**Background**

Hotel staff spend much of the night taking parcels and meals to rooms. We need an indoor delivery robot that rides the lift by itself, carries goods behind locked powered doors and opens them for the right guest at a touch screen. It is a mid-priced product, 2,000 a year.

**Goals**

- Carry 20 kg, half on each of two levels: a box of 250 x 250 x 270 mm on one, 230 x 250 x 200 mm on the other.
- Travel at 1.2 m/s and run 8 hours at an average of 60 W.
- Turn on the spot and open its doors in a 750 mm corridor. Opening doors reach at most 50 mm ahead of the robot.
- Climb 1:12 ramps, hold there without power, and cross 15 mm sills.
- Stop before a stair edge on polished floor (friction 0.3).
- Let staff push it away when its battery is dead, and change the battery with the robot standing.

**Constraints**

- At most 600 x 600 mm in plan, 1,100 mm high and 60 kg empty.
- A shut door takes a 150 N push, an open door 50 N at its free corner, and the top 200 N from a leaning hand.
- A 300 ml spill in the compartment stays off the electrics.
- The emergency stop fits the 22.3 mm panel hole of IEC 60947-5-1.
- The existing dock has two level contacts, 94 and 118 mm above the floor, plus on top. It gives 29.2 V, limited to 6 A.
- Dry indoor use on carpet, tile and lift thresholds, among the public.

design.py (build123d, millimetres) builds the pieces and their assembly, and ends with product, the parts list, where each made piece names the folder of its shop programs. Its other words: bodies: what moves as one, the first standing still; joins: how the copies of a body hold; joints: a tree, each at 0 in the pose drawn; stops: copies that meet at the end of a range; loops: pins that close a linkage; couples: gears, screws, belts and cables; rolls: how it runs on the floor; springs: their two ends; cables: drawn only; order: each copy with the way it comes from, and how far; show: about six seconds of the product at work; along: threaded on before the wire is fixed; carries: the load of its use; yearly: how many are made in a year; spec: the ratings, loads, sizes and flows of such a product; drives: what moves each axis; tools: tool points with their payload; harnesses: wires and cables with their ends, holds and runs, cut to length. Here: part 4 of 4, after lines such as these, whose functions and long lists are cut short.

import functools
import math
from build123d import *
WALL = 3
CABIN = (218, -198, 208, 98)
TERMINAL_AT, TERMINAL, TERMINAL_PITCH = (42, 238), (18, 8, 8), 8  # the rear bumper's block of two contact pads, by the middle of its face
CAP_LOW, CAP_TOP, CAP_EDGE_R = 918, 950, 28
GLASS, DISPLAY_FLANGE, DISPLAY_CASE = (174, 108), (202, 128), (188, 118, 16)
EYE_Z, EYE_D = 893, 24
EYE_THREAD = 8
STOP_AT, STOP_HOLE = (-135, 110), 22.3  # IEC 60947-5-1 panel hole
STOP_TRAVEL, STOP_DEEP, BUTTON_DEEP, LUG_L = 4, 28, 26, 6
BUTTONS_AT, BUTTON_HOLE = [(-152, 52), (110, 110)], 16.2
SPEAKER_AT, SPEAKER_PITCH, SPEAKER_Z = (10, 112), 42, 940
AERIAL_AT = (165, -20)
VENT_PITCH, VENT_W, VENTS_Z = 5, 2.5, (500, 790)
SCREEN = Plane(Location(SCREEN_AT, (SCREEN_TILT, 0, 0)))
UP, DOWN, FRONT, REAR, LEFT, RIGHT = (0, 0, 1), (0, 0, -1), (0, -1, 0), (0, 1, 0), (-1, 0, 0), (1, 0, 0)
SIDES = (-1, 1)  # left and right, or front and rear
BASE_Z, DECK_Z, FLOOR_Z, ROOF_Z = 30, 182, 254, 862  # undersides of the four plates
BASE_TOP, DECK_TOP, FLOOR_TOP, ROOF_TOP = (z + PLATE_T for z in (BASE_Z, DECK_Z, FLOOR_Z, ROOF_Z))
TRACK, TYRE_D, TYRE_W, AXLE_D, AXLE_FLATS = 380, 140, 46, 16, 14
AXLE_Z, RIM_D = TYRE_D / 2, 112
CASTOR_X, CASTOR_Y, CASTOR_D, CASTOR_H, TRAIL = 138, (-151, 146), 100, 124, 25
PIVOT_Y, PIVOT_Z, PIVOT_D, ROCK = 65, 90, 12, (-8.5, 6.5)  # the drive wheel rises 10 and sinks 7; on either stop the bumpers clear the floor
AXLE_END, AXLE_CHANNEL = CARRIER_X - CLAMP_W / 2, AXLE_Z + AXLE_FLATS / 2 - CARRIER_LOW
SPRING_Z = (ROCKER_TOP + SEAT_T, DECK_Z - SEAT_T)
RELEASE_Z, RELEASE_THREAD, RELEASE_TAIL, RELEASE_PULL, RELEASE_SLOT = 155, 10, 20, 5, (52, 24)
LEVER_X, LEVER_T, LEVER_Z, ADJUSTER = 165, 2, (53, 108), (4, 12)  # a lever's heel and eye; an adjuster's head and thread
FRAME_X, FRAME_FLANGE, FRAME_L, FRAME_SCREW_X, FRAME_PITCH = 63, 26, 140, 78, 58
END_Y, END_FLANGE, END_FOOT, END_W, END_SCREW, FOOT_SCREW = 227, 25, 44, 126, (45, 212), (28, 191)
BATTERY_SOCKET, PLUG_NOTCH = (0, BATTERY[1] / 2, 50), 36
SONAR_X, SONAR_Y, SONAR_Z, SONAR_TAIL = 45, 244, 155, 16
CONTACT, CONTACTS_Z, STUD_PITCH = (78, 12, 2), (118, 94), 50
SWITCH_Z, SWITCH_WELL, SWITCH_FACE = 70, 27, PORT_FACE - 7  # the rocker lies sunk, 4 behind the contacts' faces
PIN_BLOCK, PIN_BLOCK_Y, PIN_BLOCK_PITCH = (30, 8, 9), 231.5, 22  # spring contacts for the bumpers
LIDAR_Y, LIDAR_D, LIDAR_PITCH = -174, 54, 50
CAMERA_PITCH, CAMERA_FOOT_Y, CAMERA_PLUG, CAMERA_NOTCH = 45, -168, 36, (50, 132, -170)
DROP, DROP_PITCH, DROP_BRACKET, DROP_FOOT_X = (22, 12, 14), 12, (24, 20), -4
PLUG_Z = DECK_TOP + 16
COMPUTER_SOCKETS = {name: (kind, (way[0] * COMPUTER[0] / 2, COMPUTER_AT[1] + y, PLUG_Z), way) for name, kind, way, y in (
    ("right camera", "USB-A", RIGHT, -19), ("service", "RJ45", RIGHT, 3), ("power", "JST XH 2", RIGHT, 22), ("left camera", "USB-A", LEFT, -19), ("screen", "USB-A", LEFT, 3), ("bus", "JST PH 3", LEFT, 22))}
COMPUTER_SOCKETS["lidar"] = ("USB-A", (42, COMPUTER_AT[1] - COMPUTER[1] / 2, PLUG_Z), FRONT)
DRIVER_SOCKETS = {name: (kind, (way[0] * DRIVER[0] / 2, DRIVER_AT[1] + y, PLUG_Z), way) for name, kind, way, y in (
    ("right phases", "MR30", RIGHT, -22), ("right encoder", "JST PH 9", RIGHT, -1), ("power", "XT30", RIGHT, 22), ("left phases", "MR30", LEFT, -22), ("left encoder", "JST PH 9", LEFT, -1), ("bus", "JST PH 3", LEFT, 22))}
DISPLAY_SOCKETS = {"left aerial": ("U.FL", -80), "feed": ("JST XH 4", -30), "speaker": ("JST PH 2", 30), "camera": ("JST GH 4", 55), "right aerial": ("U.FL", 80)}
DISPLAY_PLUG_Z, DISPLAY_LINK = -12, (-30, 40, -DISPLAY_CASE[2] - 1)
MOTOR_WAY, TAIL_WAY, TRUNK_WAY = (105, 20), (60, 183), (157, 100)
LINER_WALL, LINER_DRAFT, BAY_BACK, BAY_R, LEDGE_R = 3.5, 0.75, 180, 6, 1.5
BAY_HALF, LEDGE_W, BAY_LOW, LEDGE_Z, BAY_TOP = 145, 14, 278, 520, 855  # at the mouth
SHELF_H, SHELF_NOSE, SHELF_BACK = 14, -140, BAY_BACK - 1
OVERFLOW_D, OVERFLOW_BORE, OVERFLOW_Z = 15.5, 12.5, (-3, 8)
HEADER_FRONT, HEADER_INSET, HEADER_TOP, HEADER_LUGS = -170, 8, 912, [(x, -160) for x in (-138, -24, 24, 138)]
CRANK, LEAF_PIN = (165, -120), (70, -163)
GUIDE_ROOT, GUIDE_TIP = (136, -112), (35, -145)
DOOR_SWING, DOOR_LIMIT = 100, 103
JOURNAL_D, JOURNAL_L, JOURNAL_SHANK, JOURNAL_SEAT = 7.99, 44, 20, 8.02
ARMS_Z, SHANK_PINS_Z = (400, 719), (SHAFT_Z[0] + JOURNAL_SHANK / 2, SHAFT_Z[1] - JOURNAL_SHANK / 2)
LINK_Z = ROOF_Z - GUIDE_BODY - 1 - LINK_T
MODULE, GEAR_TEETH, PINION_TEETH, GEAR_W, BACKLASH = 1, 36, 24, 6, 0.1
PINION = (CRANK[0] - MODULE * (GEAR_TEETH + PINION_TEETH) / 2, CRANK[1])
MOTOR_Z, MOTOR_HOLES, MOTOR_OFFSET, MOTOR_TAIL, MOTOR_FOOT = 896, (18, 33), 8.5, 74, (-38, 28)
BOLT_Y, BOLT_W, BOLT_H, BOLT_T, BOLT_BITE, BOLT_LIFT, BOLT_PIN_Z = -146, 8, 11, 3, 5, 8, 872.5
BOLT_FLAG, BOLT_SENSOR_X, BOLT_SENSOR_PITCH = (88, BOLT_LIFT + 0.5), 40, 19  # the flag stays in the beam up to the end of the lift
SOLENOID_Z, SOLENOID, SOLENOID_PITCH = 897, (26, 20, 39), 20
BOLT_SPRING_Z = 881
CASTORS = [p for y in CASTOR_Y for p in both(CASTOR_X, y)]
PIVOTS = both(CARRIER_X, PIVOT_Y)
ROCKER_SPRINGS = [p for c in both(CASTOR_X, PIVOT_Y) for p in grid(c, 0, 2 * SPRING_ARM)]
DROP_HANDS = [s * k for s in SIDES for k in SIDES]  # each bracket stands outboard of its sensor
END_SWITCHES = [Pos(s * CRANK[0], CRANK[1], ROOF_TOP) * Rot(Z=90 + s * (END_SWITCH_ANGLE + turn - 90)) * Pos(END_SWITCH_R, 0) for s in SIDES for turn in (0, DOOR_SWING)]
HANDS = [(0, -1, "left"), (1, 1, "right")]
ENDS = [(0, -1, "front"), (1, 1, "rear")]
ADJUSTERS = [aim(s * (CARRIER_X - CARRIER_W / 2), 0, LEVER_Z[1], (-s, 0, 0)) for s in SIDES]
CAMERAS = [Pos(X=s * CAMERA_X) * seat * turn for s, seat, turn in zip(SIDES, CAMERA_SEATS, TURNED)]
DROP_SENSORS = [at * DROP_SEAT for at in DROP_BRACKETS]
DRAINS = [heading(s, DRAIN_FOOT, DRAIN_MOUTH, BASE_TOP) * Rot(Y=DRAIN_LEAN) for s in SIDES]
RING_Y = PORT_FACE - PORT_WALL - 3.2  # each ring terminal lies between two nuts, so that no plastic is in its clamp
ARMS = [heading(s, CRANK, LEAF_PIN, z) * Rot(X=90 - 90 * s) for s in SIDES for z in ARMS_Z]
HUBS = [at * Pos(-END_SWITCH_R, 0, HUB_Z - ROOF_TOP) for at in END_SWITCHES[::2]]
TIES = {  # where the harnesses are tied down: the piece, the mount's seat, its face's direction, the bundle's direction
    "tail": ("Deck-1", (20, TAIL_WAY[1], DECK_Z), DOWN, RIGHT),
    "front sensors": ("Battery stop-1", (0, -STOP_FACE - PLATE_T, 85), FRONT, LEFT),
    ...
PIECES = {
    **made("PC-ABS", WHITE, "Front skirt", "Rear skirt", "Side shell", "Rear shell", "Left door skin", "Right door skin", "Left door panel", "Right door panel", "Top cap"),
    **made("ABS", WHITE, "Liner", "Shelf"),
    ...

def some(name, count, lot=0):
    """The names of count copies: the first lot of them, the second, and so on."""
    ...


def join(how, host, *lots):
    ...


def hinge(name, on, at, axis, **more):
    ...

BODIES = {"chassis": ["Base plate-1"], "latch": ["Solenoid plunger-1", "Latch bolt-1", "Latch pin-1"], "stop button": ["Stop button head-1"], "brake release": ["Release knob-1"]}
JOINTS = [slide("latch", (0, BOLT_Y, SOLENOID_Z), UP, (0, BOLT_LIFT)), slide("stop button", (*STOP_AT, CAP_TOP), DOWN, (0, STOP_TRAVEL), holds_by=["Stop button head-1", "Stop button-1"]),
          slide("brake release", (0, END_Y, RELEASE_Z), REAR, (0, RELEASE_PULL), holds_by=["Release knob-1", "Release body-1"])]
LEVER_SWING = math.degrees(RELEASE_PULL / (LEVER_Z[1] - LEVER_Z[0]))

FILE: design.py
SPRINGS = [{"copy": "Solenoid spring-1", "from": ["latch", (0, BOLT_Y, BOLT_SPRING_Z)], "to": ["chassis", (0, BOLT_Y, SOLENOID_Z)]}]
STOPS = [{"joint": "latch", "at": 0, "between": ["Latch bolt-1", "Roof plate-1"]}, {"joint": "latch", "at": BOLT_LIFT, "between": ["Solenoid plunger-1", "Solenoid-1"]}]
LOOPS, COUPLES, DRIVES, CABLES = [], [], [], []
JOINS = [
    *join("press", "Deck-1", some("Board standoff", 10)), *join("press", "Roof plate-1", some("Board standoff", 10, 1), some("Shell nut", 6, 1), some("Cap leg nut", 4)), *join("press", "Floor plate-1", some("Shell nut", 6)),
    *join("press", "Nose wall-1", some("Upper frame nut", 2, 3)),
    *join("press", "Tail wall-1", some("Upper frame nut", 2, 4), some("Port nut", 4)),
    *join("press", "Liner-1", some("Insert", 2)), *join("press", "Top cap-1", some("Screw plug", 4)),
    *join("glue", "Header-1", some("Door buffer", 2)),
    *join("glue", "Top cap-1", ["Display-1", "Screen surround-1"], some("Aerial", 2)), *join("glue", "Roof plate-1", some("Lamp lens", 2)),
    ["Bumper-1", "Front skirt-1", "glue"], ["Bumper-2", "Rear skirt-1", "glue"], ["Foam mat-1", "Deck-1", "glue"], ["Foam mat-2", "Floor plate-1", "glue"], ["Foam mat-3", "Foam mat-2", "glue"],
    ["Door seal-1", "Left door panel-1", "glue"], ["Main switch-1", "Charging port-1", "snap"], ["Latch pin-1", "Solenoid plunger-1", "press"],
    ["Battery-1", "Base plate-1", "rests"],  # foam also presses it from above and at both ends
    ["Drip tray-1", "Floor plate-1", "rests"],  # its standpipes keep it from sliding
    *([f"Tie mount-{k}", tie[0], "glue"] for k, tie in enumerate(TIES.values(), 1)),
]

for i, s, hand in HANDS:
    n, Hand, opening = i + 1, hand.title(), (0, 0, s)
    carrier, wheel, crank, leaf, guide, motor, lever = (f"{hand} {part}" for part in ("suspension", "wheel", "door crank", "door leaf", "guide link", "door motor", "brake lever"))
    BODIES |= {
        carrier: [*(f"{name}-{n}" for name in ("Wheel carrier", "Rocker arm", "Axle clamp", "Hub stator", "Cable adjuster")), *(copy for name in ("Clamp screw", "Carrier bush", "Spring seat") for copy in some(name, 2, i)),
                  *some("Rocker screw", 4, i), f"Castor plate-{n + 2}", *some("Castor screw", 4, i + 2), *some("Castor nut", 4, i + 2)],
        lever: [f"Brake lever-{n}"],
        wheel: [f"Hub rotor-{n}", f"Hub tyre-{n}"],
        crank: [*(f"{name}-{n}" for name in ("Crank shaft", "Clutch hub", "Hub pin", "Magnet", "Door gear", "Pressure washer", "Clutch spring", "Clutch nut", "Clutch lock nut")),
                *(copy for name in ("Shaft journal", "Journal pin", "Door arm", "Arm pin", "Bearing inner ring", "Friction washer") for copy in some(name, 2, i)), *some("Arm bush", 4, i)],
        leaf: [f"{Hand} door skin-1", f"{Hand} door panel-1", f"Guide bracket-{n}", f"Latch keeper-{n}", f"Guide tip screw-{n}", f"Guide pin-{2 * n - 1}", f"Guide pin clip-{2 * n - 1}",
               *some("Panel screw", 4, i), *some("Fork screw", 8, i), *some("Guide bracket screw", 2, i), *some("Keeper screw", 2, i),
               *some("Leaf fork", 2, i), *some("Leaf pin", 2, i), *some("Leaf pin clip", 4, i)],
        guide: [f"Guide link-{n}", *some("Link bush", 2, i)],
        motor: [f"Door motor shaft-{n}", f"Door pinion-{n}", f"Set screw-{n}"],
    }
    JOINTS += [
        hinge(carrier, "chassis", (*PIVOTS[i], PIVOT_Z), RIGHT, range=ROCK, holds_by="load"),  # the floor sets its angle
        hinge(lever, carrier, (s * LEVER_X, 0, LEVER_Z[0]), (0, -s, 0), range=(0, LEVER_SWING)),
        hinge(wheel, carrier, (s * TRACK / 2, 0, AXLE_Z), RIGHT),
        hinge(crank, "chassis", (s * CRANK[0], CRANK[1], ROOF_Z), opening, range=(0, DOOR_LIMIT), after={"latch": BOLT_LIFT}),
        hinge(leaf, crank, (s * LEAF_PIN[0], LEAF_PIN[1], ARMS_Z[1]), opening),
        hinge(guide, "chassis", (s * GUIDE_ROOT[0], GUIDE_ROOT[1], LINK_Z), opening),
        hinge(motor, "chassis", (s * PINION[0], PINION[1], MOTOR_Z), opening),
    ]
    LOOPS.append({"between": [guide, leaf], "at": (s * GUIDE_TIP[0], GUIDE_TIP[1], LINK_Z), "axis": UP})
    COUPLES.append({"follows": motor, "drive": crank, "ratio": -GEAR_TEETH / PINION_TEETH, "between": [f"Door pinion-{n}", f"Door gear-{n}"]})
    COUPLES.append({"follows": lever, "drive": "brake release", "ratio": LEVER_SWING / RELEASE_PULL, "cable": True})
    sheath = [["chassis", (2 * s, END_Y - RELEASE_TAIL, RELEASE_Z), FRONT], ["chassis", (s * (FRAME_X + 7), 112, 131), FRONT], ["chassis", (s * (FRAME_X + 6), 32, LEVER_Z[1] + 4), FRONT],
              [carrier, tuple((ADJUSTERS[i] * Pos(Z=ADJUSTER[0])).position), (s, 0, 0)]]
    wire = [["brake release", (0, END_Y - RELEASE_TAIL / 2, RELEASE_Z), FRONT], *sheath, [lever, (s * LEVER_X, 0, LEVER_Z[1]), (s, 0, 0)]]
    CABLES += [{"d": 4, "finish": "black plastic", "through": sheath}, {"d": 1.5, "finish": "stainless steel", "through": wire}]
    SPRINGS += [{"copy": f"Rocker spring-{k + 1}", "from": [carrier, (*ROCKER_SPRINGS[k], SPRING_Z[0])], "to": ["chassis", (*ROCKER_SPRINGS[k], SPRING_Z[1])]} for k in (2 * i, 2 * i + 1)]
    DRIVES += [{"joint": wheel, "by": [f"Hub stator-{n}", f"Hub rotor-{n}"], "rated": 5, "peak": 9, "speed": 984, "brake": True},
               {"joint": crank, "by": [f"Door motor-{n}", f"Door motor shaft-{n}"], "rated": 1.4, "peak": 2, "speed": 40}]
    STOPS += [{"joint": carrier, "at": ROCK[0], "between": [f"Rocker arm-{n}", f"Bump stop-{n}"]}, {"joint": carrier, "at": ROCK[1], "between": [f"Rocker arm-{n}", f"Droop stop-{n}"]},
              {"joint": crank, "at": 0, "between": [f"{Hand} door panel-1", f"Door buffer-{n}"]}, {"joint": crank, "at": DOOR_LIMIT, "between": [f"Guide link-{n}", f"Door stop ring-{n}"]}]
    JOINS += [
        *join("press", f"Frame wall-{n}", some("Lower frame nut", 3, i), some("Upper frame nut", 3, i)),
        *join("press", f"Wheel carrier-{n}", some("Carrier bush", 2, i)), *join("press", f"Charging contact-{n}", some("Contact stud", 2, i)),
        *join("press", f"Guide link-{n}", some("Link bush", 2, i)), *join("press", f"Crank shaft-{n}", some("Arm pin", 2, i), some("Journal pin", 2, i)), [f"Hub pin-{n}", f"Shaft journal-{2 * n}", "press"],
        *(pair for k in (2 * i, 2 * i + 1) for pair in join("press", f"Door arm-{k + 1}", some("Arm bush", 2, k))),
        [f"Bearing outer ring-{2 * n - 1}", "Floor plate-1", "press"], [f"Bearing outer ring-{2 * n}", "Roof plate-1", "press"],
        [f"Magnet-{n}", f"Clutch hub-{n}", "glue"], [f"Battery pad-{n}", f"Battery stop-{n}", "glue"],
        [f"{Hand} door panel-1", f"{Hand} door skin-1", "glue"], [f"Drain pipe-{n}", "Base plate-1", "glue"], [f"Bumper terminal-{n}", f"Bumper-{n}", "glue"],
    ]
BODIES["left door leaf"].append("Door seal-1")
DRIVES.append({"joint": "latch", "by": ["Solenoid-1", "Solenoid plunger-1"], "rated": 2, "peak": 5, "speed": 60})

for k, (x, y) in enumerate(CASTORS, 1):
    BODIES |= {f"castor swivel {k}": [f"Castor fork-{k}"], f"castor wheel {k}": [f"Castor wheel-{k}"]}
    JOINTS += [hinge(f"castor swivel {k}", "chassis" if y < 0 else f"{HANDS[x > 0][2]} suspension", (x, y, CASTOR_H), UP), hinge(f"castor wheel {k}", f"castor swivel {k}", (x, y + TRAIL, CASTOR_D / 2), RIGHT)]


# ================================================================ Order of assembly
def put(names, way=UP, travel=200):
    return {"put": [names] if isinstance(names, str) else names, "from": tuple(way), "travel": travel}


def built(name, first, steps, way=UP, travel=200):
    """A sub-assembly: built aside on its first piece, then put in."""
    return [{"group": name, "steps": [{"put": [first]}, *steps]}, put("@" + name, way, travel)]


def tie_mounts(host, way):
    return put([f"Tie mount-{k}" for k, tie in enumerate(TIES.values(), 1) if (tie[0], tie[2]) == (host, way)], way)


def shell_nuts(lot):
    return [put(some("Shell nut", 2, 3 * lot + k), way, 20) for k, way in enumerate((RIGHT, LEFT, FRONT))]


def castor_steps(k):
    return [put([f"Castor {part}-{k + 1}" for part in ("plate", "fork", "wheel")], DOWN), {"put": some("Castor screw", 4, k), "path": [(0, 0, -38), (0, CASTORS[k][1], 0)]}, put(some("Castor nut", 4, k), UP, 25)]


def rocker_steps(i, s, hand):
    n = i + 1
    rocker = built(f"{hand} rocker", f"Wheel carrier-{n}", [
        put(f"Carrier bush-{2 * n - 1}", LEFT), put(f"Carrier bush-{2 * n}", RIGHT), put(f"Rocker arm-{n}"), put(some("Rocker screw", 4, i)), *castor_steps(i + 2),
        put([f"Hub stator-{n}", f"Hub rotor-{n}", f"Hub tyre-{n}", f"Brake lever-{n}"], DOWN), put(f"Axle clamp-{n}", DOWN), put(some("Clamp screw", 2, i), DOWN),
        put(f"Cable adjuster-{n}", (-s, 0, 0)), put(some("Spring seat", 2, i)), put(some("Rocker spring", 2, i)), put(some("Spring seat", 2, i + 2))], DOWN)
    return [*rocker, put(f"Rocker pin-{n}", (-s, 0, 0), 90), put(some("Rocker pin clip", 2, i), FRONT, 20)]


def sensor_steps():
    cameras = [(put(f"Depth camera-{k + 1}", at.z_axis.direction), put(some("Camera screw", 2, k), -at.z_axis.direction, 30)) for k, at in enumerate(CAMERAS)]
    drops = [(put(f"Drop sensor-{k + 1}"), put(some("Drop sensor screw", 2, k), at.z_axis.direction * -DROP_HANDS[k], 18)) for k, at in enumerate(DROP_SENSORS)]
    return [step for pair in drops + cameras for step in pair]


def door_steps(i, s, hand):
    n, Hand = i + 1, hand.title()
    arms = [step for k, way in enumerate((DOWN, UP), 2 * i) for step in built(f"arm {k + 1}", f"Door arm-{k + 1}", [put(f"Arm bush-{2 * k + 1}", DOWN), put(f"Arm bush-{2 * k + 2}")], way)]
    across = -ARMS[2 * i].x_axis.direction
    link = built(f"{hand} link", f"Guide link-{n}", [put(f"Link bush-{2 * n - 1}", DOWN), put(f"Link bush-{2 * n}"), put(f"Guide pin-{2 * n - 1}", DOWN), put(f"Guide pin-{2 * n}"), put(some("Guide pin clip", 2, i), LEFT, 20)], REAR)
    leaf = built(f"{hand} leaf", f"{Hand} door skin-1", [
        put(f"{Hand} door panel-1", REAR), *[put("Door seal-1", RIGHT)] * (s < 0), put([*some("Panel screw", 4, i), *some("Leaf fork", 2, i), f"Guide bracket-{n}"], REAR), put(f"Latch keeper-{n}", REAR),
        put([*some("Fork screw", 8, i), *some("Guide bracket screw", 2, i), *some("Keeper screw", 2, i)], REAR),
        *link, put(f"Guide tip screw-{n}", DOWN)], FRONT)
    lower, upper = (put([f"Bearing outer ring-{k}", f"Bearing inner ring-{k}"]) for k in (2 * n - 1, 2 * n))
    shaft = [built(f"{hand} shaft", f"Crank shaft-{n}", [*arms, put(some("Arm pin", 2, i), across)])[0], {"put": [f"@{hand} shaft"], "path": [(0, 0, JOURNAL_SHANK + 1), (0, -200, 0)]}]
    pins = [{"put": [pin], "path": [(0, 0, lift), (0, 18, 0), (250 * s, 0, 0)]} for pin, lift in zip(some("Leaf pin", 2, i), (130, -130))]
    stop = built(f"{hand} door stop", f"Guide pin-{n + 4}", [put(f"Door stop ring-{n}", DOWN), put(f"Guide pin clip-{n + 4}", LEFT, 20)], FRONT)
    clutch = built(f"{hand} clutch", f"Clutch hub-{n}", [
        put(f"Magnet-{n}", HUBS[i].x_axis.direction),
        *map(put, (f"Friction washer-{2 * n - 1}", f"Door gear-{n}", f"Friction washer-{2 * n}", f"Pressure washer-{n}", f"Clutch spring-{n}", f"Clutch nut-{n}", f"Clutch lock nut-{n}"))])
    drive = built(f"{hand} door drive", f"Motor bracket-{n}", [
        put([f"Door motor-{n}", f"Door motor shaft-{n}"]), put(some("Motor screw", 4, i), DOWN), put(f"Door pinion-{n}", DOWN), put(f"Set screw-{n}", (s, 0, 0))])
    return [lower, put(f"Shaft journal-{2 * n - 1}"), *shaft, put(f"Shaft journal-{2 * n}"), upper, put(some("Journal pin", 2, i), -across, 30), *stop,
            *leaf, *pins, put(some("Leaf pin clip", 4, i), LEFT, 20), put([f"Guide root screw-{n}", f"Guide root screw-{n + 2}"]),
            *clutch, put(f"Hub pin-{n}", HUBS[i].y_axis.direction * -s, 60), *drive]


# The cabin is finished aside, doors and all. For service it lifts off the deck again: covers off, trunk and screen link unplugged, four screws out
CABIN_STEPS = [
    *shell_nuts(0), put([*some("Upright", 4), *some("Grommet", 2, 3), "Foam mat-2"]), put("Foam mat-3"), put(some("Upright screw", 4), DOWN), put(some("Slot nut", 6), UP, 620),
    *built("roof", "Roof plate-1", [*shell_nuts(1), put([*some("Board standoff", 10, 1), *some("Cap leg nut", 4), *some("Grommet", 2, 4)], DOWN)]), put(some("Upright screw", 4, 1)),
    *(tie_mounts(upright, FRONT) | {"travel": 20} for upright in some("Upright", 2, 1)), tie_mounts("Roof plate-1", UP),
    *built("liner", "Liner-1", [put("Fan-1", REAR), put([*some("Insert", 2), *some("Fan screw", 4)], FRONT, 320), put(some("Fan nut", 4), REAR)], FRONT, 450), put(some("Liner screw", 6), FRONT),
    {"put": ["Drip tray-1"], "path": [(0, 0, 0.5 - OVERFLOW_Z[0]), (0, -150, 0)]},
    put("Shelf-1", FRONT, 450), put(some("Shelf screw", 2), FRONT, 450),
    put([*some("End switch", 4), *some("Lamp lens", 2), "Bolt sensor-1"]), put([*some("Roof screw", 8), *some("Roof screw", 2, 9)]),
    *(step for i, s, hand in HANDS for step in door_steps(i, s, hand)),
    *built("header", "Header-1", [put(some("Door buffer", 2), FRONT)]), put(some("Roof screw", 4, 2)), put("Eye camera-1", FRONT), put("Panel nut-3", REAR),
    *built("latch", "Latch bracket-1", [put(["Solenoid-1", "Solenoid plunger-1", "Solenoid spring-1"], FRONT), put(some("Solenoid screw", 2), REAR), put("Latch bolt-1", DOWN), put("Latch pin-1", FRONT)]),
    put(some("Roof screw", 6, 2)), put(["Door board-1", *some("Lamp board", 2), *some("Cap leg", 4)]), put(some("Board screw", 10, 1)),
]

ORDER = [
    {"put": ["Base plate-1"]},
    *(step for i, s, hand in HANDS for step in built(f"{hand} wall", f"Frame wall-{i + 1}", [
        put(some("Lower frame nut", 3, i), UP, 20), put(some("Upper frame nut", 3, i), DOWN, 10), tie_mounts(f"Frame wall-{i + 1}", (s, 0, 0))])),
    put(some("Base screw", 6), DOWN), put("Battery-1"),
    *(step for i, s, end in ENDS for step in built(f"{end} battery stop", f"Battery stop-{i + 1}", [put(f"Battery pad-{i + 1}", (0, -s, 0)), tie_mounts(f"Battery stop-{i + 1}", (0, s, 0))], (0, s, 0))),
    put(some("Pin block", 2)), put(some("Pin block screw", 4)),
    *built("nose", "Nose wall-1", [put(some("Upper frame nut", 2, 3), DOWN, 10), put(some("Sonar", 2), FRONT), put(some("Sonar nut", 2), REAR), tie_mounts("Nose wall-1", REAR)]),
    *built("tail", "Tail wall-1", [
        put(some("Upper frame nut", 2, 4), DOWN, 10), put(some("Port nut", 4), FRONT), put(some("Sonar", 2, 1), REAR), put(some("Sonar nut", 2, 1), FRONT), put("Charging port-1", REAR), put([*some("Port screw", 4), "Main switch-1"], REAR),
        *(step for i in (0, 1) for step in built(f"contact {i + 1}", f"Charging contact-{i + 1}", [put(some("Contact stud", 2, i), REAR)], REAR)), put(some("Contact nut", 4), FRONT),
        put(some("Terminal nut", 2), FRONT), put(["Release body-1", "Release knob-1"], REAR), put("Release nut-1", FRONT), tie_mounts("Tail wall-1", FRONT)]),
    put(some("Foot screw", 8)),
    *built("deck", "Deck-1", [
        put(some("Board standoff", 10), DOWN), put([*some("Grommet", 6), *some("Cabin post", 4)]), put([*some("Cabin post screw", 4), "Foam mat-1"], DOWN),
        *(step for i in (0, 1) for step in built(f"castor {i + 1}", f"Castor bracket-{i + 1}", castor_steps(i), DOWN)),
        put([copy for name in ("Clevis spacer", "Bump stop", "Droop stop", "Skirt stay") for copy in some(name, 2)], DOWN), put(some("Rocker clevis", 2), DOWN),
        put([*some("Bracket screw", 8), *some("Clevis screw", 8), *some("Buffer screw", 4), *some("Stay screw", 4)]),
        *(step for hand in HANDS for step in rocker_steps(*hand)),
        tie_mounts("Deck-1", DOWN), tie_mounts("Deck-1", UP)]),
    put(some("Deck screw", 10)), *(put(f"Drain pipe-{k}", at.z_axis.direction) for k, at in enumerate(DRAINS, 1)),
    put(["Lidar-1", "Camera bracket-1", "Tilted camera bracket-1", *some("Drop sensor bracket", 2), *some("Mirrored drop sensor bracket", 2)]), put(some("Sensor screw", 16)),
    put("Slot trim-1"), put(some("Case screw", 2, 4)), *sensor_steps(),
    put(["Computer-1", "Wheel driver-1", "Power board-1", "Sensor board-1"]), put([*some("Case screw", 8), *some("Board screw", 10)]),
    *built("cabin", "Floor plate-1", CABIN_STEPS),
    *({"put": [screw], "path": [(0, 0, 20), tuple(Vector(way) * 100)]} for screw, way in zip(some("Cabin post screw", 4, 1), (LEFT, RIGHT, REAR, REAR))),
    *(step for k, (cover, way) in enumerate((("Side shell-1", LEFT), ("Side shell-2", RIGHT), ("Rear shell-1", REAR))) for step in (put(cover, way), put(some("Shell screw", 4, k), way))),
    *built("top", "Top cap-1", [
        put([*some("Aerial", 2), "Cap speaker-1"], DOWN), put(some("Speaker screw", 4), DOWN),
        put(["Stop button-1", "Stop button head-1"]), put(some("Cap button", 2)), put(["Stop button nut-1", *some("Panel nut", 2)], DOWN),
        tie_mounts("Top cap-1", DOWN), put("Display-1", SCREEN.z_dir), put("Screen surround-1", SCREEN.z_dir)]),
    put(some("Cap screw", 4)), put(some("Screw plug", 4)),
    *(step for i, s, end in ENDS for step in built(f"{end} skirt", f"{end.title()} skirt-1", [put([f"Bumper-{i + 1}", f"Bumper terminal-{i + 1}"], DOWN)], (0, s, 0), 300)),
    put(some("Skirt screw", 2), LEFT), put(some("Skirt screw", 2, 1), RIGHT),
]


# ================================================================ Wiring
# The nets on each plug, from pin 1 on
LINK_PINS = ["CANL", "CANH", "GND", "DRIVE_V", "DOCKED", "PRECHARGE_ON", "DRIVE_ON", "POWER_HOLD", "SCL", "SDA", "GND", "+12V"]
TRUNK_PINS = ["VDOOR", "+12V", "GND", "STOP_A", "STOP_B", "POWER_KEY", "CANH", "CANL"]
BUS_PINS = ["CANH", "CANL", "GND"]
SONAR_PINS = ["+5V", "GND", "RS485_A", "RS485_B"]
USB_PINS = ["USB_5V", "USB_DM", "USB_DP", "GND"]
CAP_PINS = ["+12V", "GND", "SCREEN_RX", "SCREEN_TX", "+12V", "STOP_A", "+12V", "STOP_B", "POWER_KEY", "GND", "RELEASE_KEY", "GND", *USB_PINS]
ENCODER_PINS = ["+5V", "GND", "A", "B", "HALL_U", "HALL_V", "HALL_W", "BRAKE_P", "BRAKE_N"]
BOLT_PINS = ["+5V", "GND", "LOCKED"]


def sensor_pins(end):
    return [*SONAR_PINS, *SONAR_PINS, f"{end}_BUMPER", "GND"]


def drop_pins(end):
    return ["+5V", "GND", f"{end}_DROP_L", "+5V", "GND", f"{end}_DROP_R"]


def door_pins(hand):
    return [f"{hand}_M1", f"{hand}_M2", "+3V3", "GND", f"{hand}_A", f"{hand}_B", "+5V", "GND", f"{hand}_SHUT", "+5V", "GND", f"{hand}_OPEN"]


def on_board(board, ref, **more):
    return {"board": board, "ref": ref, **more}


def plug(on, kind, at, out, **more):
    return {"on": on, "by": kind, "at": tuple(at), "out": tuple(out), "row": REAR if abs(tuple(out)[0]) > 0.9 else RIGHT, **more}


def lead(on, at, out):
    return {"on": on, "by": "lead", "at": tuple(at), "out": tuple(out)}


def on_display(name, **more):
    kind, x = DISPLAY_SOCKETS[name]
    return plug("Display-1", kind, SCREEN.from_local_coords((x, DISPLAY_CASE[1] / 2, DISPLAY_PLUG_Z)), SCREEN.y_dir, **more)


def tied(bundle, *names, **more):
    return {name: {"tie": f"Tie mount-{list(TIES).index(name) + 1}", "at": tuple(Vector(TIES[name][1]) + Vector(TIES[name][2]) * (5 + bundle / 2)), "along": TIES[name][3], **more} for name in names}


def wires(nets, start, end, size="AWG26", amps=0.1, first=1):
    """One wire a net, from pin first onward at the start to pin 1 onward at the end."""
    colours = ["black" if net == "GND" else "red" if net[0] in "+V" or net in ("BAT", "CONTACT", "SWITCHED") else ("yellow", "green", "blue", "white", "orange", "violet", "grey", "brown")[k % 8] for k, net in enumerate(nets)]
    return [[net, f"{start}.{first + k}", f"{end}.{k + 1}", f"{size} {colour}", amps] for k, (net, colour) in enumerate(zip(nets, colours))]


def fanned(nets, *branches):
    """A board's plug, whose pins go in turn to the branches: end, pin count, and size and amps if they differ."""
    firsts = [sum(branch[1] for branch in branches[:k]) for k in range(len(branches))]
    return [wire for first, (end, count, *more) in zip(firsts, branches) for wire in wires(nets[first:first + count], "board", end, *more, first=first + 1)]


def harness(name, after, ends, runs, cores, holds=None):
    return {"name": name, "after": after, "ends": ends, "holds": holds or {}, "runs": runs,
            "wires": [core for core in cores if isinstance(core, list)], "cables": [core for core in cores if isinstance(core, dict)]}


def jacketed(kind, d, cores):
    """The same wires, as the cores of one cable."""
    (start, _), (end, _) = (pin.split(".") for pin in cores[0][1:3])
    return {"kind": kind, "d": d, "from": start, "to": end, "cores": [[net, a.split(".")[1], b.split(".")[1], size.split()[-1], amps] for net, a, b, size, amps in cores]}


def covered(cover, *via):
    return {"via": list(via), "cover": cover}


def wheel_harness(i, s, hand):
    ends = {"motor": lead(f"Hub stator-{i + 1}", (s * AXLE_END, 0, AXLE_Z), (-s, 0, 0)),
            **{part: plug("Wheel driver-1", *DRIVER_SOCKETS[f"{hand} {part}"]) for part in ("phases", "encoder")}}
    way, tie = (s * MOTOR_WAY[0], MOTOR_WAY[1]), f"{hand} wheel"
    runs = [covered("sleeve", "motor", 105, (s * 88, -7, 66), (s * 76, -32, 76), tie, 125, (s * 84, -22, 150), (*way, DECK_Z), "fork"), ["fork", 50, (s * 90, 13, 214), "phases"], ["fork", 60, (s * 88, 29, 214), "encoder"]]
    cores = wires(["PHASE_U", "PHASE_V", "PHASE_W"], "motor", "phases", "AWG16 silicone", 10.5) + wires(ENCODER_PINS, "motor", "encoder", "AWG28 silicone", 0.3, first=4)
    return harness(f"{hand} wheel", DECK_DONE, ends, runs, cores, tied(7.6, tie) | {"fork": {"at": (*way, 200), "along": UP}})

def sensor_harness(i, s, end):
    ends = {"board": on_board(SENSORS, f"J{i + 2}", keyed="length and label"),
            "bumper": lead(f"Pin block-{i + 1}", (s * (TERMINAL_AT[0] + PIN_BLOCK[0] / 2), s * PIN_BLOCK_Y, BASE_TOP + PIN_BLOCK[2] / 2), (s, 0, 0))}
    for k, side, hand in HANDS:
        ends[f"{hand} sonar"] = lead(f"Sonar-{2 * i + k + 1}", (side * SONAR_X, s * (END_Y - SONAR_TAIL), SONAR_Z), (0, -s, 0))
    tie, way = f"{end} sensors", (-TAIL_WAY[0] + 4 * s, TAIL_WAY[1], DECK_TOP)
    if s < 0:
        stem = [140, (-64, -138, 156), (-65, -100, 162), "wall 0", 118, "wall 1", 77, "front riser", 115, (-70, 168, 166), way, (-72, 181, 199), "sensor deck", 95, (-118, 172, 205), (-114, 149, 222)]
    else:
        stem = [130, (-54, 176, 160), way, (-48, 181, 199), "rear riser", 130, (-4, 174, 205), (-26, 167, 226), (-66, 158, 226)]
    runs = [["right sonar", 135, (42, s * 170, 125), tie], ["left sonar", 100, (-42, s * 180, 105), "fork"],
            ["bumper", 78, (s * 72, s * 226, 44), (s * 60, s * 217, 62), f"{end} bumper", 125 + 25 * s, (s * 58, s * 205, 108), (s * 56, s * 165, 92), "fork" if s < 0 else tie], [tie, 60, "fork"], covered("braid", "fork", *stem, "board")]
    cores = fanned(sensor_pins(end.upper()), ("left sonar", 4), ("right sonar", 4), ("bumper", 2))
    holds = tied(3, tie) | tied(2, f"{end} bumper") | {"fork": {"at": (-45, s * 152, 112), "along": UP}} | (tied(4.4, "wall 0", "wall 1", "front riser", "sensor deck") if s < 0 else tied(4.4, "rear riser"))
    return harness(tie, DECK_DONE, ends, runs, cores, holds)


def drop_harness(i, s, end):
    name = f"{end} drop"
    ends = {"board": on_board(SENSORS, f"J{i + 6}", keyed="length and label", fitted_in_place=s < 0),  # the front leads are threaded through the slot trim first
            **{hand: lead(f"Drop sensor-{2 * i + k + 1}", (DROP_SENSORS[2 * i + k] * Pos(0, -DROP[1] / 2)).position, DOWN) for k, _, hand in HANDS}}
    across = ["right", 90 if s < 0 else 80, f"{name} 0", 110, f"{name} 1", 110, f"{name} 2"]
    if s < 0:
        runs = [[*across, 110, (-164, -112, 193), f"{name} 3"], ["left", 130, (-158, -146, 204), (-160, -128, 196), f"{name} 3"], [f"{name} 3", 122, f"{name} 4", 120, (-150, 88, 198), (-122, 110, 220), "board"]]
    else:
        runs = [[*across, 33, "fork"], ["left", 45, "fork"], ["fork", 65, (-96, 165, 224), "board"]]
    holds = tied(3, *(tie for tie in TIES if tie.startswith(name))) | ({"fork": {"at": (-118, 190, 214), "along": RIGHT}} if s > 0 else {})
    return harness(name, DECK_DONE, ends, runs, fanned(drop_pins(end.upper()), ("left", 3), ("right", 3)), holds)


def camera_harness(i, s, hand):
    ends = {"camera": plug(f"Depth camera-{i + 1}", "USB-C", (CAMERAS[i] * Pos(CAMERA_PLUG, 0)).position, -CAMERAS[i].z_axis.direction, row=tuple(CAMERAS[i].y_axis.direction)),
            "host": plug("Computer-1", *COMPUTER_SOCKETS[f"{hand} camera"])}
    return harness(f"{hand} camera", DECK_DONE, ends, [["camera", 100, (s * 118, -92, 220), "host"]], [{"kind": "USB cable", "d": 3.5, "from": "host", "to": "camera", "amps": 0.5}])


def door_harness(i, s, hand):
    ends = {"board": on_board(DOOR_PCB, f"J{i + 2}"), "motor": lead(f"Door motor-{i + 1}", (s * PINION[0], PINION[1] + MOTOR_TAIL, MOTOR_Z + 12.5), REAR)}
    for k, name in enumerate(("shut", "open"), 2 * i):
        ends[name] = lead(f"End switch-{k + 1}", (END_SWITCHES[k] * Pos(6, 0, 4)).position, END_SWITCHES[k].x_axis.direction)
    tie = f"{hand} door"
    runs = [["shut", 37, tie], ["open", 95, (s * 126, -137, 869), (s * 120, -120, 869), (s * 124, -92, 870), tie], [tie, 70, "fork"], ["motor", 50, "fork"], ["fork", 55, (s * 80, -12, 900), "board"]]
    cores = fanned(door_pins(hand.upper()), ("motor", 6, "AWG26", 0.4), ("shut", 3), ("open", 3))
    return harness(tie, ROOF_DONE, ends, runs, cores, tied(3, tie) | {"fork": {"at": (s * 108, -15, 893), "along": (-s, 0, 0)}})


def lamp_harness(i, s, hand):
    ends = {"board": on_board(DOOR_PCB, f"J{i + 5}"), "lamp": on_board(f"Lamp board-{i + 1}", "J1")}
    return harness(f"{hand} lamp", ROOF_DONE, ends, [["board", 135, (s * 66, -88, 898), "lamp"]], wires(["+12V", "LAMP"], "board", "lamp"))


POWER, SENSORS, DOOR_PCB = "Power board-1", "Sensor board-1", "Door board-1"
STOP_LUGS_Z = CAP_TOP - STOP_DEEP - LUG_L
STUDS_DONE, DECK_DONE, ROOF_DONE, CABIN_DONE, CAP_DONE = "Contact nut-4", "Board screw-10", "Board screw-20", "Cabin post screw-8", "Display-1"

# Rails
#   VBAT    25.6 V from the pack, 15 A fuse and shunt on the power board; the dock (29.2 V, limited to 6 A) charges it through a 7.5 A fuse and an ideal diode (tail harness),
#           which needs no other rail and no controller, and keeps the contacts dead off the dock
#   VDRIVE  VBAT behind the stop relays K3 and K1 in series, 12 A, to the wheel driver (drive supply). K3 closes first and precharges the driver through 22 ohm; the sensor board reads VDRIVE,
#           and so finds a welded contact at each start. Each coil is fed through its own contact of the stop button (trunk, cap harness): the door board sees them open and orders the wheels
#           to brake, and capacitors hold the relays in for about 0.6 s more. Without VDRIVE the hub motors' spring brakes close; the knob at the tail frees them by hand,
#           and at each start the driver pushes against them, and so finds a knob left pulled
#   VDOOR   VDRIVE behind a 2 A fuse, to the door board's L298 (trunk): the stop button cuts wheels and doors alike
#   VSYS    VBAT behind a 3 A fuse, the main switch and the power latch, 2 A: the computer with lidar and depth cameras 0.9 (computer supply), and the 12 V converter.
#           The cap's power button or the dock's voltage sets the latch; the sensor board holds it, and drops it after a shutdown
#   +12V    LM2596, 3 A: display and eye camera 0.8, latch 0.5, lamps, fan, relays and boards 0.5
#   +5V     an R-78E on the sensor board and on the door board, 1 A each: sonars, drop sensors, end switches, bolt sensor; +3V3 from it for controllers and door encoders
# Drivers and inputs
#   hub motors, their encoders and brakes: wheel driver (wheel harnesses); lidar and depth cameras: computer (USB); sonars, bumpers and drop sensors: sensor board (sensor and drop harnesses)
#   door motors, encoders, end switches and bolt sensor: door board (door and bolt sensor harnesses); latch Q1, lamps Q2, fan Q3; buttons and display: door board (cap harness)
#   eye camera, speaker and aerials: display, which shares its radios with the computer over USB (screen link); one CAN bus joins computer, wheel driver, sensor board and door board
HARNESSES = [
    harness("tail", STUDS_DONE, {  # rings and spades go on at the bench, before the terminal nuts; the rest is plugged and tied once the deck is on
        "pack": plug("Battery-1", "XT60", BATTERY_SOCKET, REAR, after=DECK_DONE), **{end: on_board(POWER, ref, after=DECK_DONE) for end, ref in (("inlet", "J1"), ("charge", "J3"), ("board", "J4"))},
        "switch": plug("Main switch-1", "spade 4.8", (0, SWITCH_FACE - 18, SWITCH_Z), FRONT, row=UP, pitch=7),
        **{pole: plug(f"Contact stud-{2 * k + 2}", "ring M4", (STUD_PITCH / 2, RING_Y, CONTACTS_Z[k]), LEFT, row=FRONT) for k, pole in enumerate(("plus", "minus"))}},
        [["pack", 110, (-16, 162, 50), (-33, 144, 58), "pack lead", 140, (-28, 138, 135), (-14, 166, 168), "tail"], ["plus", 66, (2, 225, 120), "port"], ["minus", 80, (2, 223, 98), "port"], ["switch", 88, (0, 197, 92), "port"], ["port", 60, "tail"],
         ["tail", 63, (*TAIL_WAY, DECK_TOP), "fork"], ["fork", 75, (64, 170, 240), "inlet"], ["fork", 65, (45, 170, 228), "charge"], ["fork", 70, (36, 176, 222), "board"]],
        [*wires(["GND", "BAT"], "inlet", "pack", "AWG14 silicone", 14), *wires(["CONTACT"], "charge", "plus", "AWG18 silicone", 6), *wires(["GND"], "charge", "minus", "AWG18 silicone", 6, 2),
         *wires(["SWITCH_IN", "SWITCHED"], "board", "switch", "AWG22", 2)],
        tied(8, "tail", "pack lead", after=DECK_DONE) | {"port": {"at": (-18, 200, 142), "along": UP}, "fork": {"at": (*TAIL_WAY, 203), "along": UP}}),
    harness("drive supply", DECK_DONE, {"board": on_board(POWER, "J2"), "driver": plug("Wheel driver-1", *DRIVER_SOCKETS["power"])},
            [["board", 90, (102, 72, 232), (96, 54, 210), "driver"]], wires(["GND", "VDRIVE"], "board", "driver", "AWG16 silicone", 12)),
    harness("computer supply", DECK_DONE, {"board": on_board(POWER, "J6"), "host": plug("Computer-1", *COMPUTER_SOCKETS["power"])},
            [["board", 145, (70, 71, 214), (92, 68, 193), (122, 52, 193), "right deck", 100, (115, -33, 197), "host"]], wires(["VSYS", "GND"], "board", "host", "AWG22", 1), tied(3, "right deck")),
    harness("board link", DECK_DONE, {"board": on_board(POWER, "J7"), "sensors": on_board(SENSORS, "J1")}, [["board", 50, (-36, 129, 222), "sensors"]], wires(LINK_PINS, "board", "sensors")),
    harness("driver bus", DECK_DONE, {"board": on_board(SENSORS, "J4"), "driver": plug("Wheel driver-1", *DRIVER_SOCKETS["bus"])},
            [covered("twisted", "board", 80, (-80, 88, 218), (-78, 58, 206), "driver")], wires(BUS_PINS, "board", "driver")),
    harness("computer bus", DECK_DONE, {"board": on_board(SENSORS, "J5"), "host": plug("Computer-1", *COMPUTER_SOCKETS["bus"])},
            [covered("twisted", "board", 130, (-104, 90, 214), (-122, 55, 196), "left deck", 105, (-115, -33, 197), "host")], wires(BUS_PINS, "board", "host"), tied(2.4, "left deck")),
    harness("lidar", DECK_DONE, {"lidar": lead("Lidar-1", (LIDAR_D / 2, LIDAR_Y, PLUG_Z), RIGHT), "host": plug("Computer-1", *COMPUTER_SOCKETS["lidar"])},
            [["lidar", 75, (47, -150, PLUG_Z), "host"]], [{"kind": "USB cable", "d": 3, "from": "host", "to": "lidar", "amps": 0.4}]),
    *(each(*end) for each in (sensor_harness, drop_harness) for end in ENDS),
    *(each(*hand) for each in (wheel_harness, camera_harness, door_harness, lamp_harness) for hand in HANDS),
    harness("trunk", CABIN_DONE, {"board": on_board(POWER, "J5"), "doors": on_board(DOOR_PCB, "J1")},
            [covered("braid", "board", 125, (134, 106, 234), (*TRUNK_WAY, FLOOR_TOP), *(step for k in range(4) for step in (f"trunk {k}", 131)), "trunk 4", 130, (*TRUNK_WAY, ROOF_TOP), (140, 84, 884),
                     "trunk top", 90, (84, 66, 886), (71, 46, 908), "doors")],
            [*wires(TRUNK_PINS[:6], "board", "doors", "AWG22", 2.3), jacketed("2x0.14 twisted pair cable", 2.8, wires(TRUNK_PINS, "board", "doors")[6:])],
            tied(6.4, *(name for name in TIES if name.startswith("trunk")))),
    harness("screen link", CABIN_DONE, {"host": plug("Computer-1", *COMPUTER_SOCKETS["screen"]), "screen": plug("Display-1", "USB-C", SCREEN.from_local_coords(DISPLAY_LINK), -SCREEN.z_dir, after="@top")},
            [["host", 146, (-112, -50, 204), (-146, -26, 198), "link deck", 150, (-156, 82, 210), (-TRUNK_WAY[0], TRUNK_WAY[1], FLOOR_TOP), *(step for k in range(4) for step in (f"link {k}", 131)),
              "link 4", 135, (-TRUNK_WAY[0], TRUNK_WAY[1], ROOF_TOP), (-146, 76, 884), "link top", 175, (-115, 4, 890), (-60, 6, 912), "screen"]],
            [{"kind": "USB cable", "d": 3.5, "from": "host", "to": "screen", "amps": 0.1}], tied(3.5, *(name for name in TIES if name.startswith("link")))),
    harness("bolt sensor", ROOF_DONE, {"board": on_board(DOOR_PCB, "J10"), "sensor": lead("Bolt sensor-1", (BOLT_SENSOR_X, BOLT_Y + 6, ROOF_TOP + BOLT_H), REAR)},
            [["sensor", 55, "bolt sensor", 75, (BOLT_SENSOR_X, -46, 892), "board"]], wires(BOLT_PINS, "board", "sensor"), tied(2.4, "bolt sensor")),
    harness("latch", ROOF_DONE, {"board": on_board(DOOR_PCB, "J4"), "coil": lead("Solenoid-1", (SOLENOID[0] / 2, BOLT_Y, SOLENOID_Z + 15), RIGHT)},
            [["coil", 90, (24, -130, 902), "latch", 65, (14, -42, 892), "board"]], wires(["+12V", "LATCH"], "board", "coil", "AWG24", 0.5), tied(2.8, "latch")),
    harness("eye", ROOF_DONE, {"board": on_board(DOOR_PCB, "J9"), "camera": lead("Eye camera-1", (0, HEADER_FRONT + EYE_THREAD, EYE_Z), REAR)},
            [covered("twisted", "camera", 100, (-14, -153, 894), (-22, -138, 895), "eye", 65, (-21, -42, 892), "board")], wires(USB_PINS, "board", "camera", "AWG28"), tied(2.2, "eye")),
    harness("fan", ROOF_DONE, {"board": on_board(DOOR_PCB, "J7"), "motor": lead("Fan-1", (-10, BAY_BACK + LINER_WALL + 5, VENTS_Z[1] + 20), UP)},
            [["motor", 130, (-12, 182, 866), "fan", 85, (-13, 64, 892), "board"]], wires(["+12V", "FAN"], "board", "motor"), tied(2, "fan")),
    harness("cap", CAP_DONE, {
        "board": on_board(DOOR_PCB, "J8", after="@top"), "feed": on_display("feed"), "video": on_display("camera"),
        **{f"stop {pole}": plug("Stop button-1", "solder", (STOP_AT[0], STOP_AT[1] + s * 4.5, STOP_LUGS_Z), DOWN, pitch=9) for pole, s in zip("ab", SIDES)},
        **{key: plug(f"Cap button-{k + 1}", "solder", (*BUTTONS_AT[k], CAP_TOP - BUTTON_DEEP - LUG_L), DOWN, pitch=8) for k, key in enumerate(("power", "release"))}},
        [["stop a", 90, (-120, 88, 905), "left cap"], ["stop b", 100, (-116, 98, 900), "left cap"], ["power", 95, (-132, 58, 906), "left cap"], ["release", 90, (98, 96, 908), "right cap"], ["video", 100, (62, 26, 950), (78, 55, 938), "right cap"],
         ["right cap", 120, (-20, 68, 936), "fork"], ["left cap", 45, "fork"], ["feed", 90, (-34, 24, 950), (-42, 50, 938), "fork"], ["fork", 140, (-55, 92, 892), (-80, 72, 896), (-62, 52, 904), "board"]],
        [*fanned(CAP_PINS, ("feed", 4, "AWG24", 0.7), ("stop a", 2, "AWG24"), ("stop b", 2, "AWG24"), ("power", 2), ("release", 2)), jacketed("4x0.08 twisted pair cable", 2.4, wires(USB_PINS, "board", "video", first=13))],
        tied(3.4, "left cap", "right cap") | {"fork": {"at": (-48, 72, 922), "along": DOWN}}),
    harness("speaker", CAP_DONE, {"board": on_display("speaker"), "coil": lead("Cap speaker-1", (SPEAKER_AT[0], SPEAKER_AT[1] - 26, SPEAKER_Z - 1.5), FRONT)},
            [["board", 105, (28, 24, 950), (16, 60, 930), "coil"]], wires(["SPEAKER_P", "SPEAKER_N"], "board", "coil", amps=0.8)),
    *(harness(f"{hand} aerial", CAP_DONE, {"radio": on_display(f"{hand} aerial", exit=tuple(-SCREEN.z_dir)), "aerial": lead(f"Aerial-{i + 1}", (s * AERIAL_AT[0], AERIAL_AT[1] + 30, CAP_TOP - WALL - 2.5), REAR)},
              [["radio", 125, (s * 92, 18, 945), (s * 145, 29, 940), "aerial"]], [{"kind": "coax", "d": 1.13, "from": "radio", "to": "aerial"}]) for i, s, hand in HANDS),
]

DOORS = [f"{hand} door crank" for _, _, hand in HANDS]

product = {
    "name": "Hotel delivery robot",
    "yearly": 2000,
    "pieces": PIECES,
    "bodies": BODIES,
    "joins": JOINS,
    "joints": JOINTS,
    "stops": STOPS,
    "loops": LOOPS,
    "couples": COUPLES,
    "springs": SPRINGS,
    "cables": CABLES,
    "drives": DRIVES,
    "rolls": {"along": FRONT, "wheels": [[f"{hand} wheel", f"Hub tyre-{i + 1}"] for i, _, hand in HANDS] + [[f"castor wheel {k}", f"Castor wheel-{k}"] for k in range(1, 5)]},
    "tools": [{"on": "Shelf-1", "at": (0, 40, LEDGE_Z + SHELF_H), "payload_kg": 10}, {"on": "Liner-1", "at": (0, 40, BAY_LOW), "payload_kg": 10}],
    "carries": [{"on": ["Shelf-1"], "newtons": 100}, {"on": ["Liner-1"], "newtons": 100}],
    "harnesses": HARNESSES,
    "order": ORDER,
    "show": [
        {"move": {"roll": 500}, "seconds": 1.5},
        {"move": {"latch": BOLT_LIFT}, "light": True, "seconds": 0.3},
        {"move": dict.fromkeys(DOORS, DOOR_SWING), "seconds": 2.5},
        {"move": dict.fromkeys(DOORS, 0), "seconds": 2.5},
        {"move": {"latch": 0}, "seconds": 0.3},
        {"move": {"roll": 0}, "seconds": 1.5},
    ],
    "spec": {"size": [494, 510, 990], "grams": 52000, "volts": 25.6, "watts": 60, "run_hours": 8,
             "loads": [{"on": "Right door skin-1", "newtons": 150, "way": REAR, "at": (LEAF_PIN[0], CABIN[1] + WALL, ARMS_Z[1])},
                       {"on": "Top cap-1", "newtons": 200, "way": DOWN, "at": (*STOP_AT, CAP_TOP)}]},
}
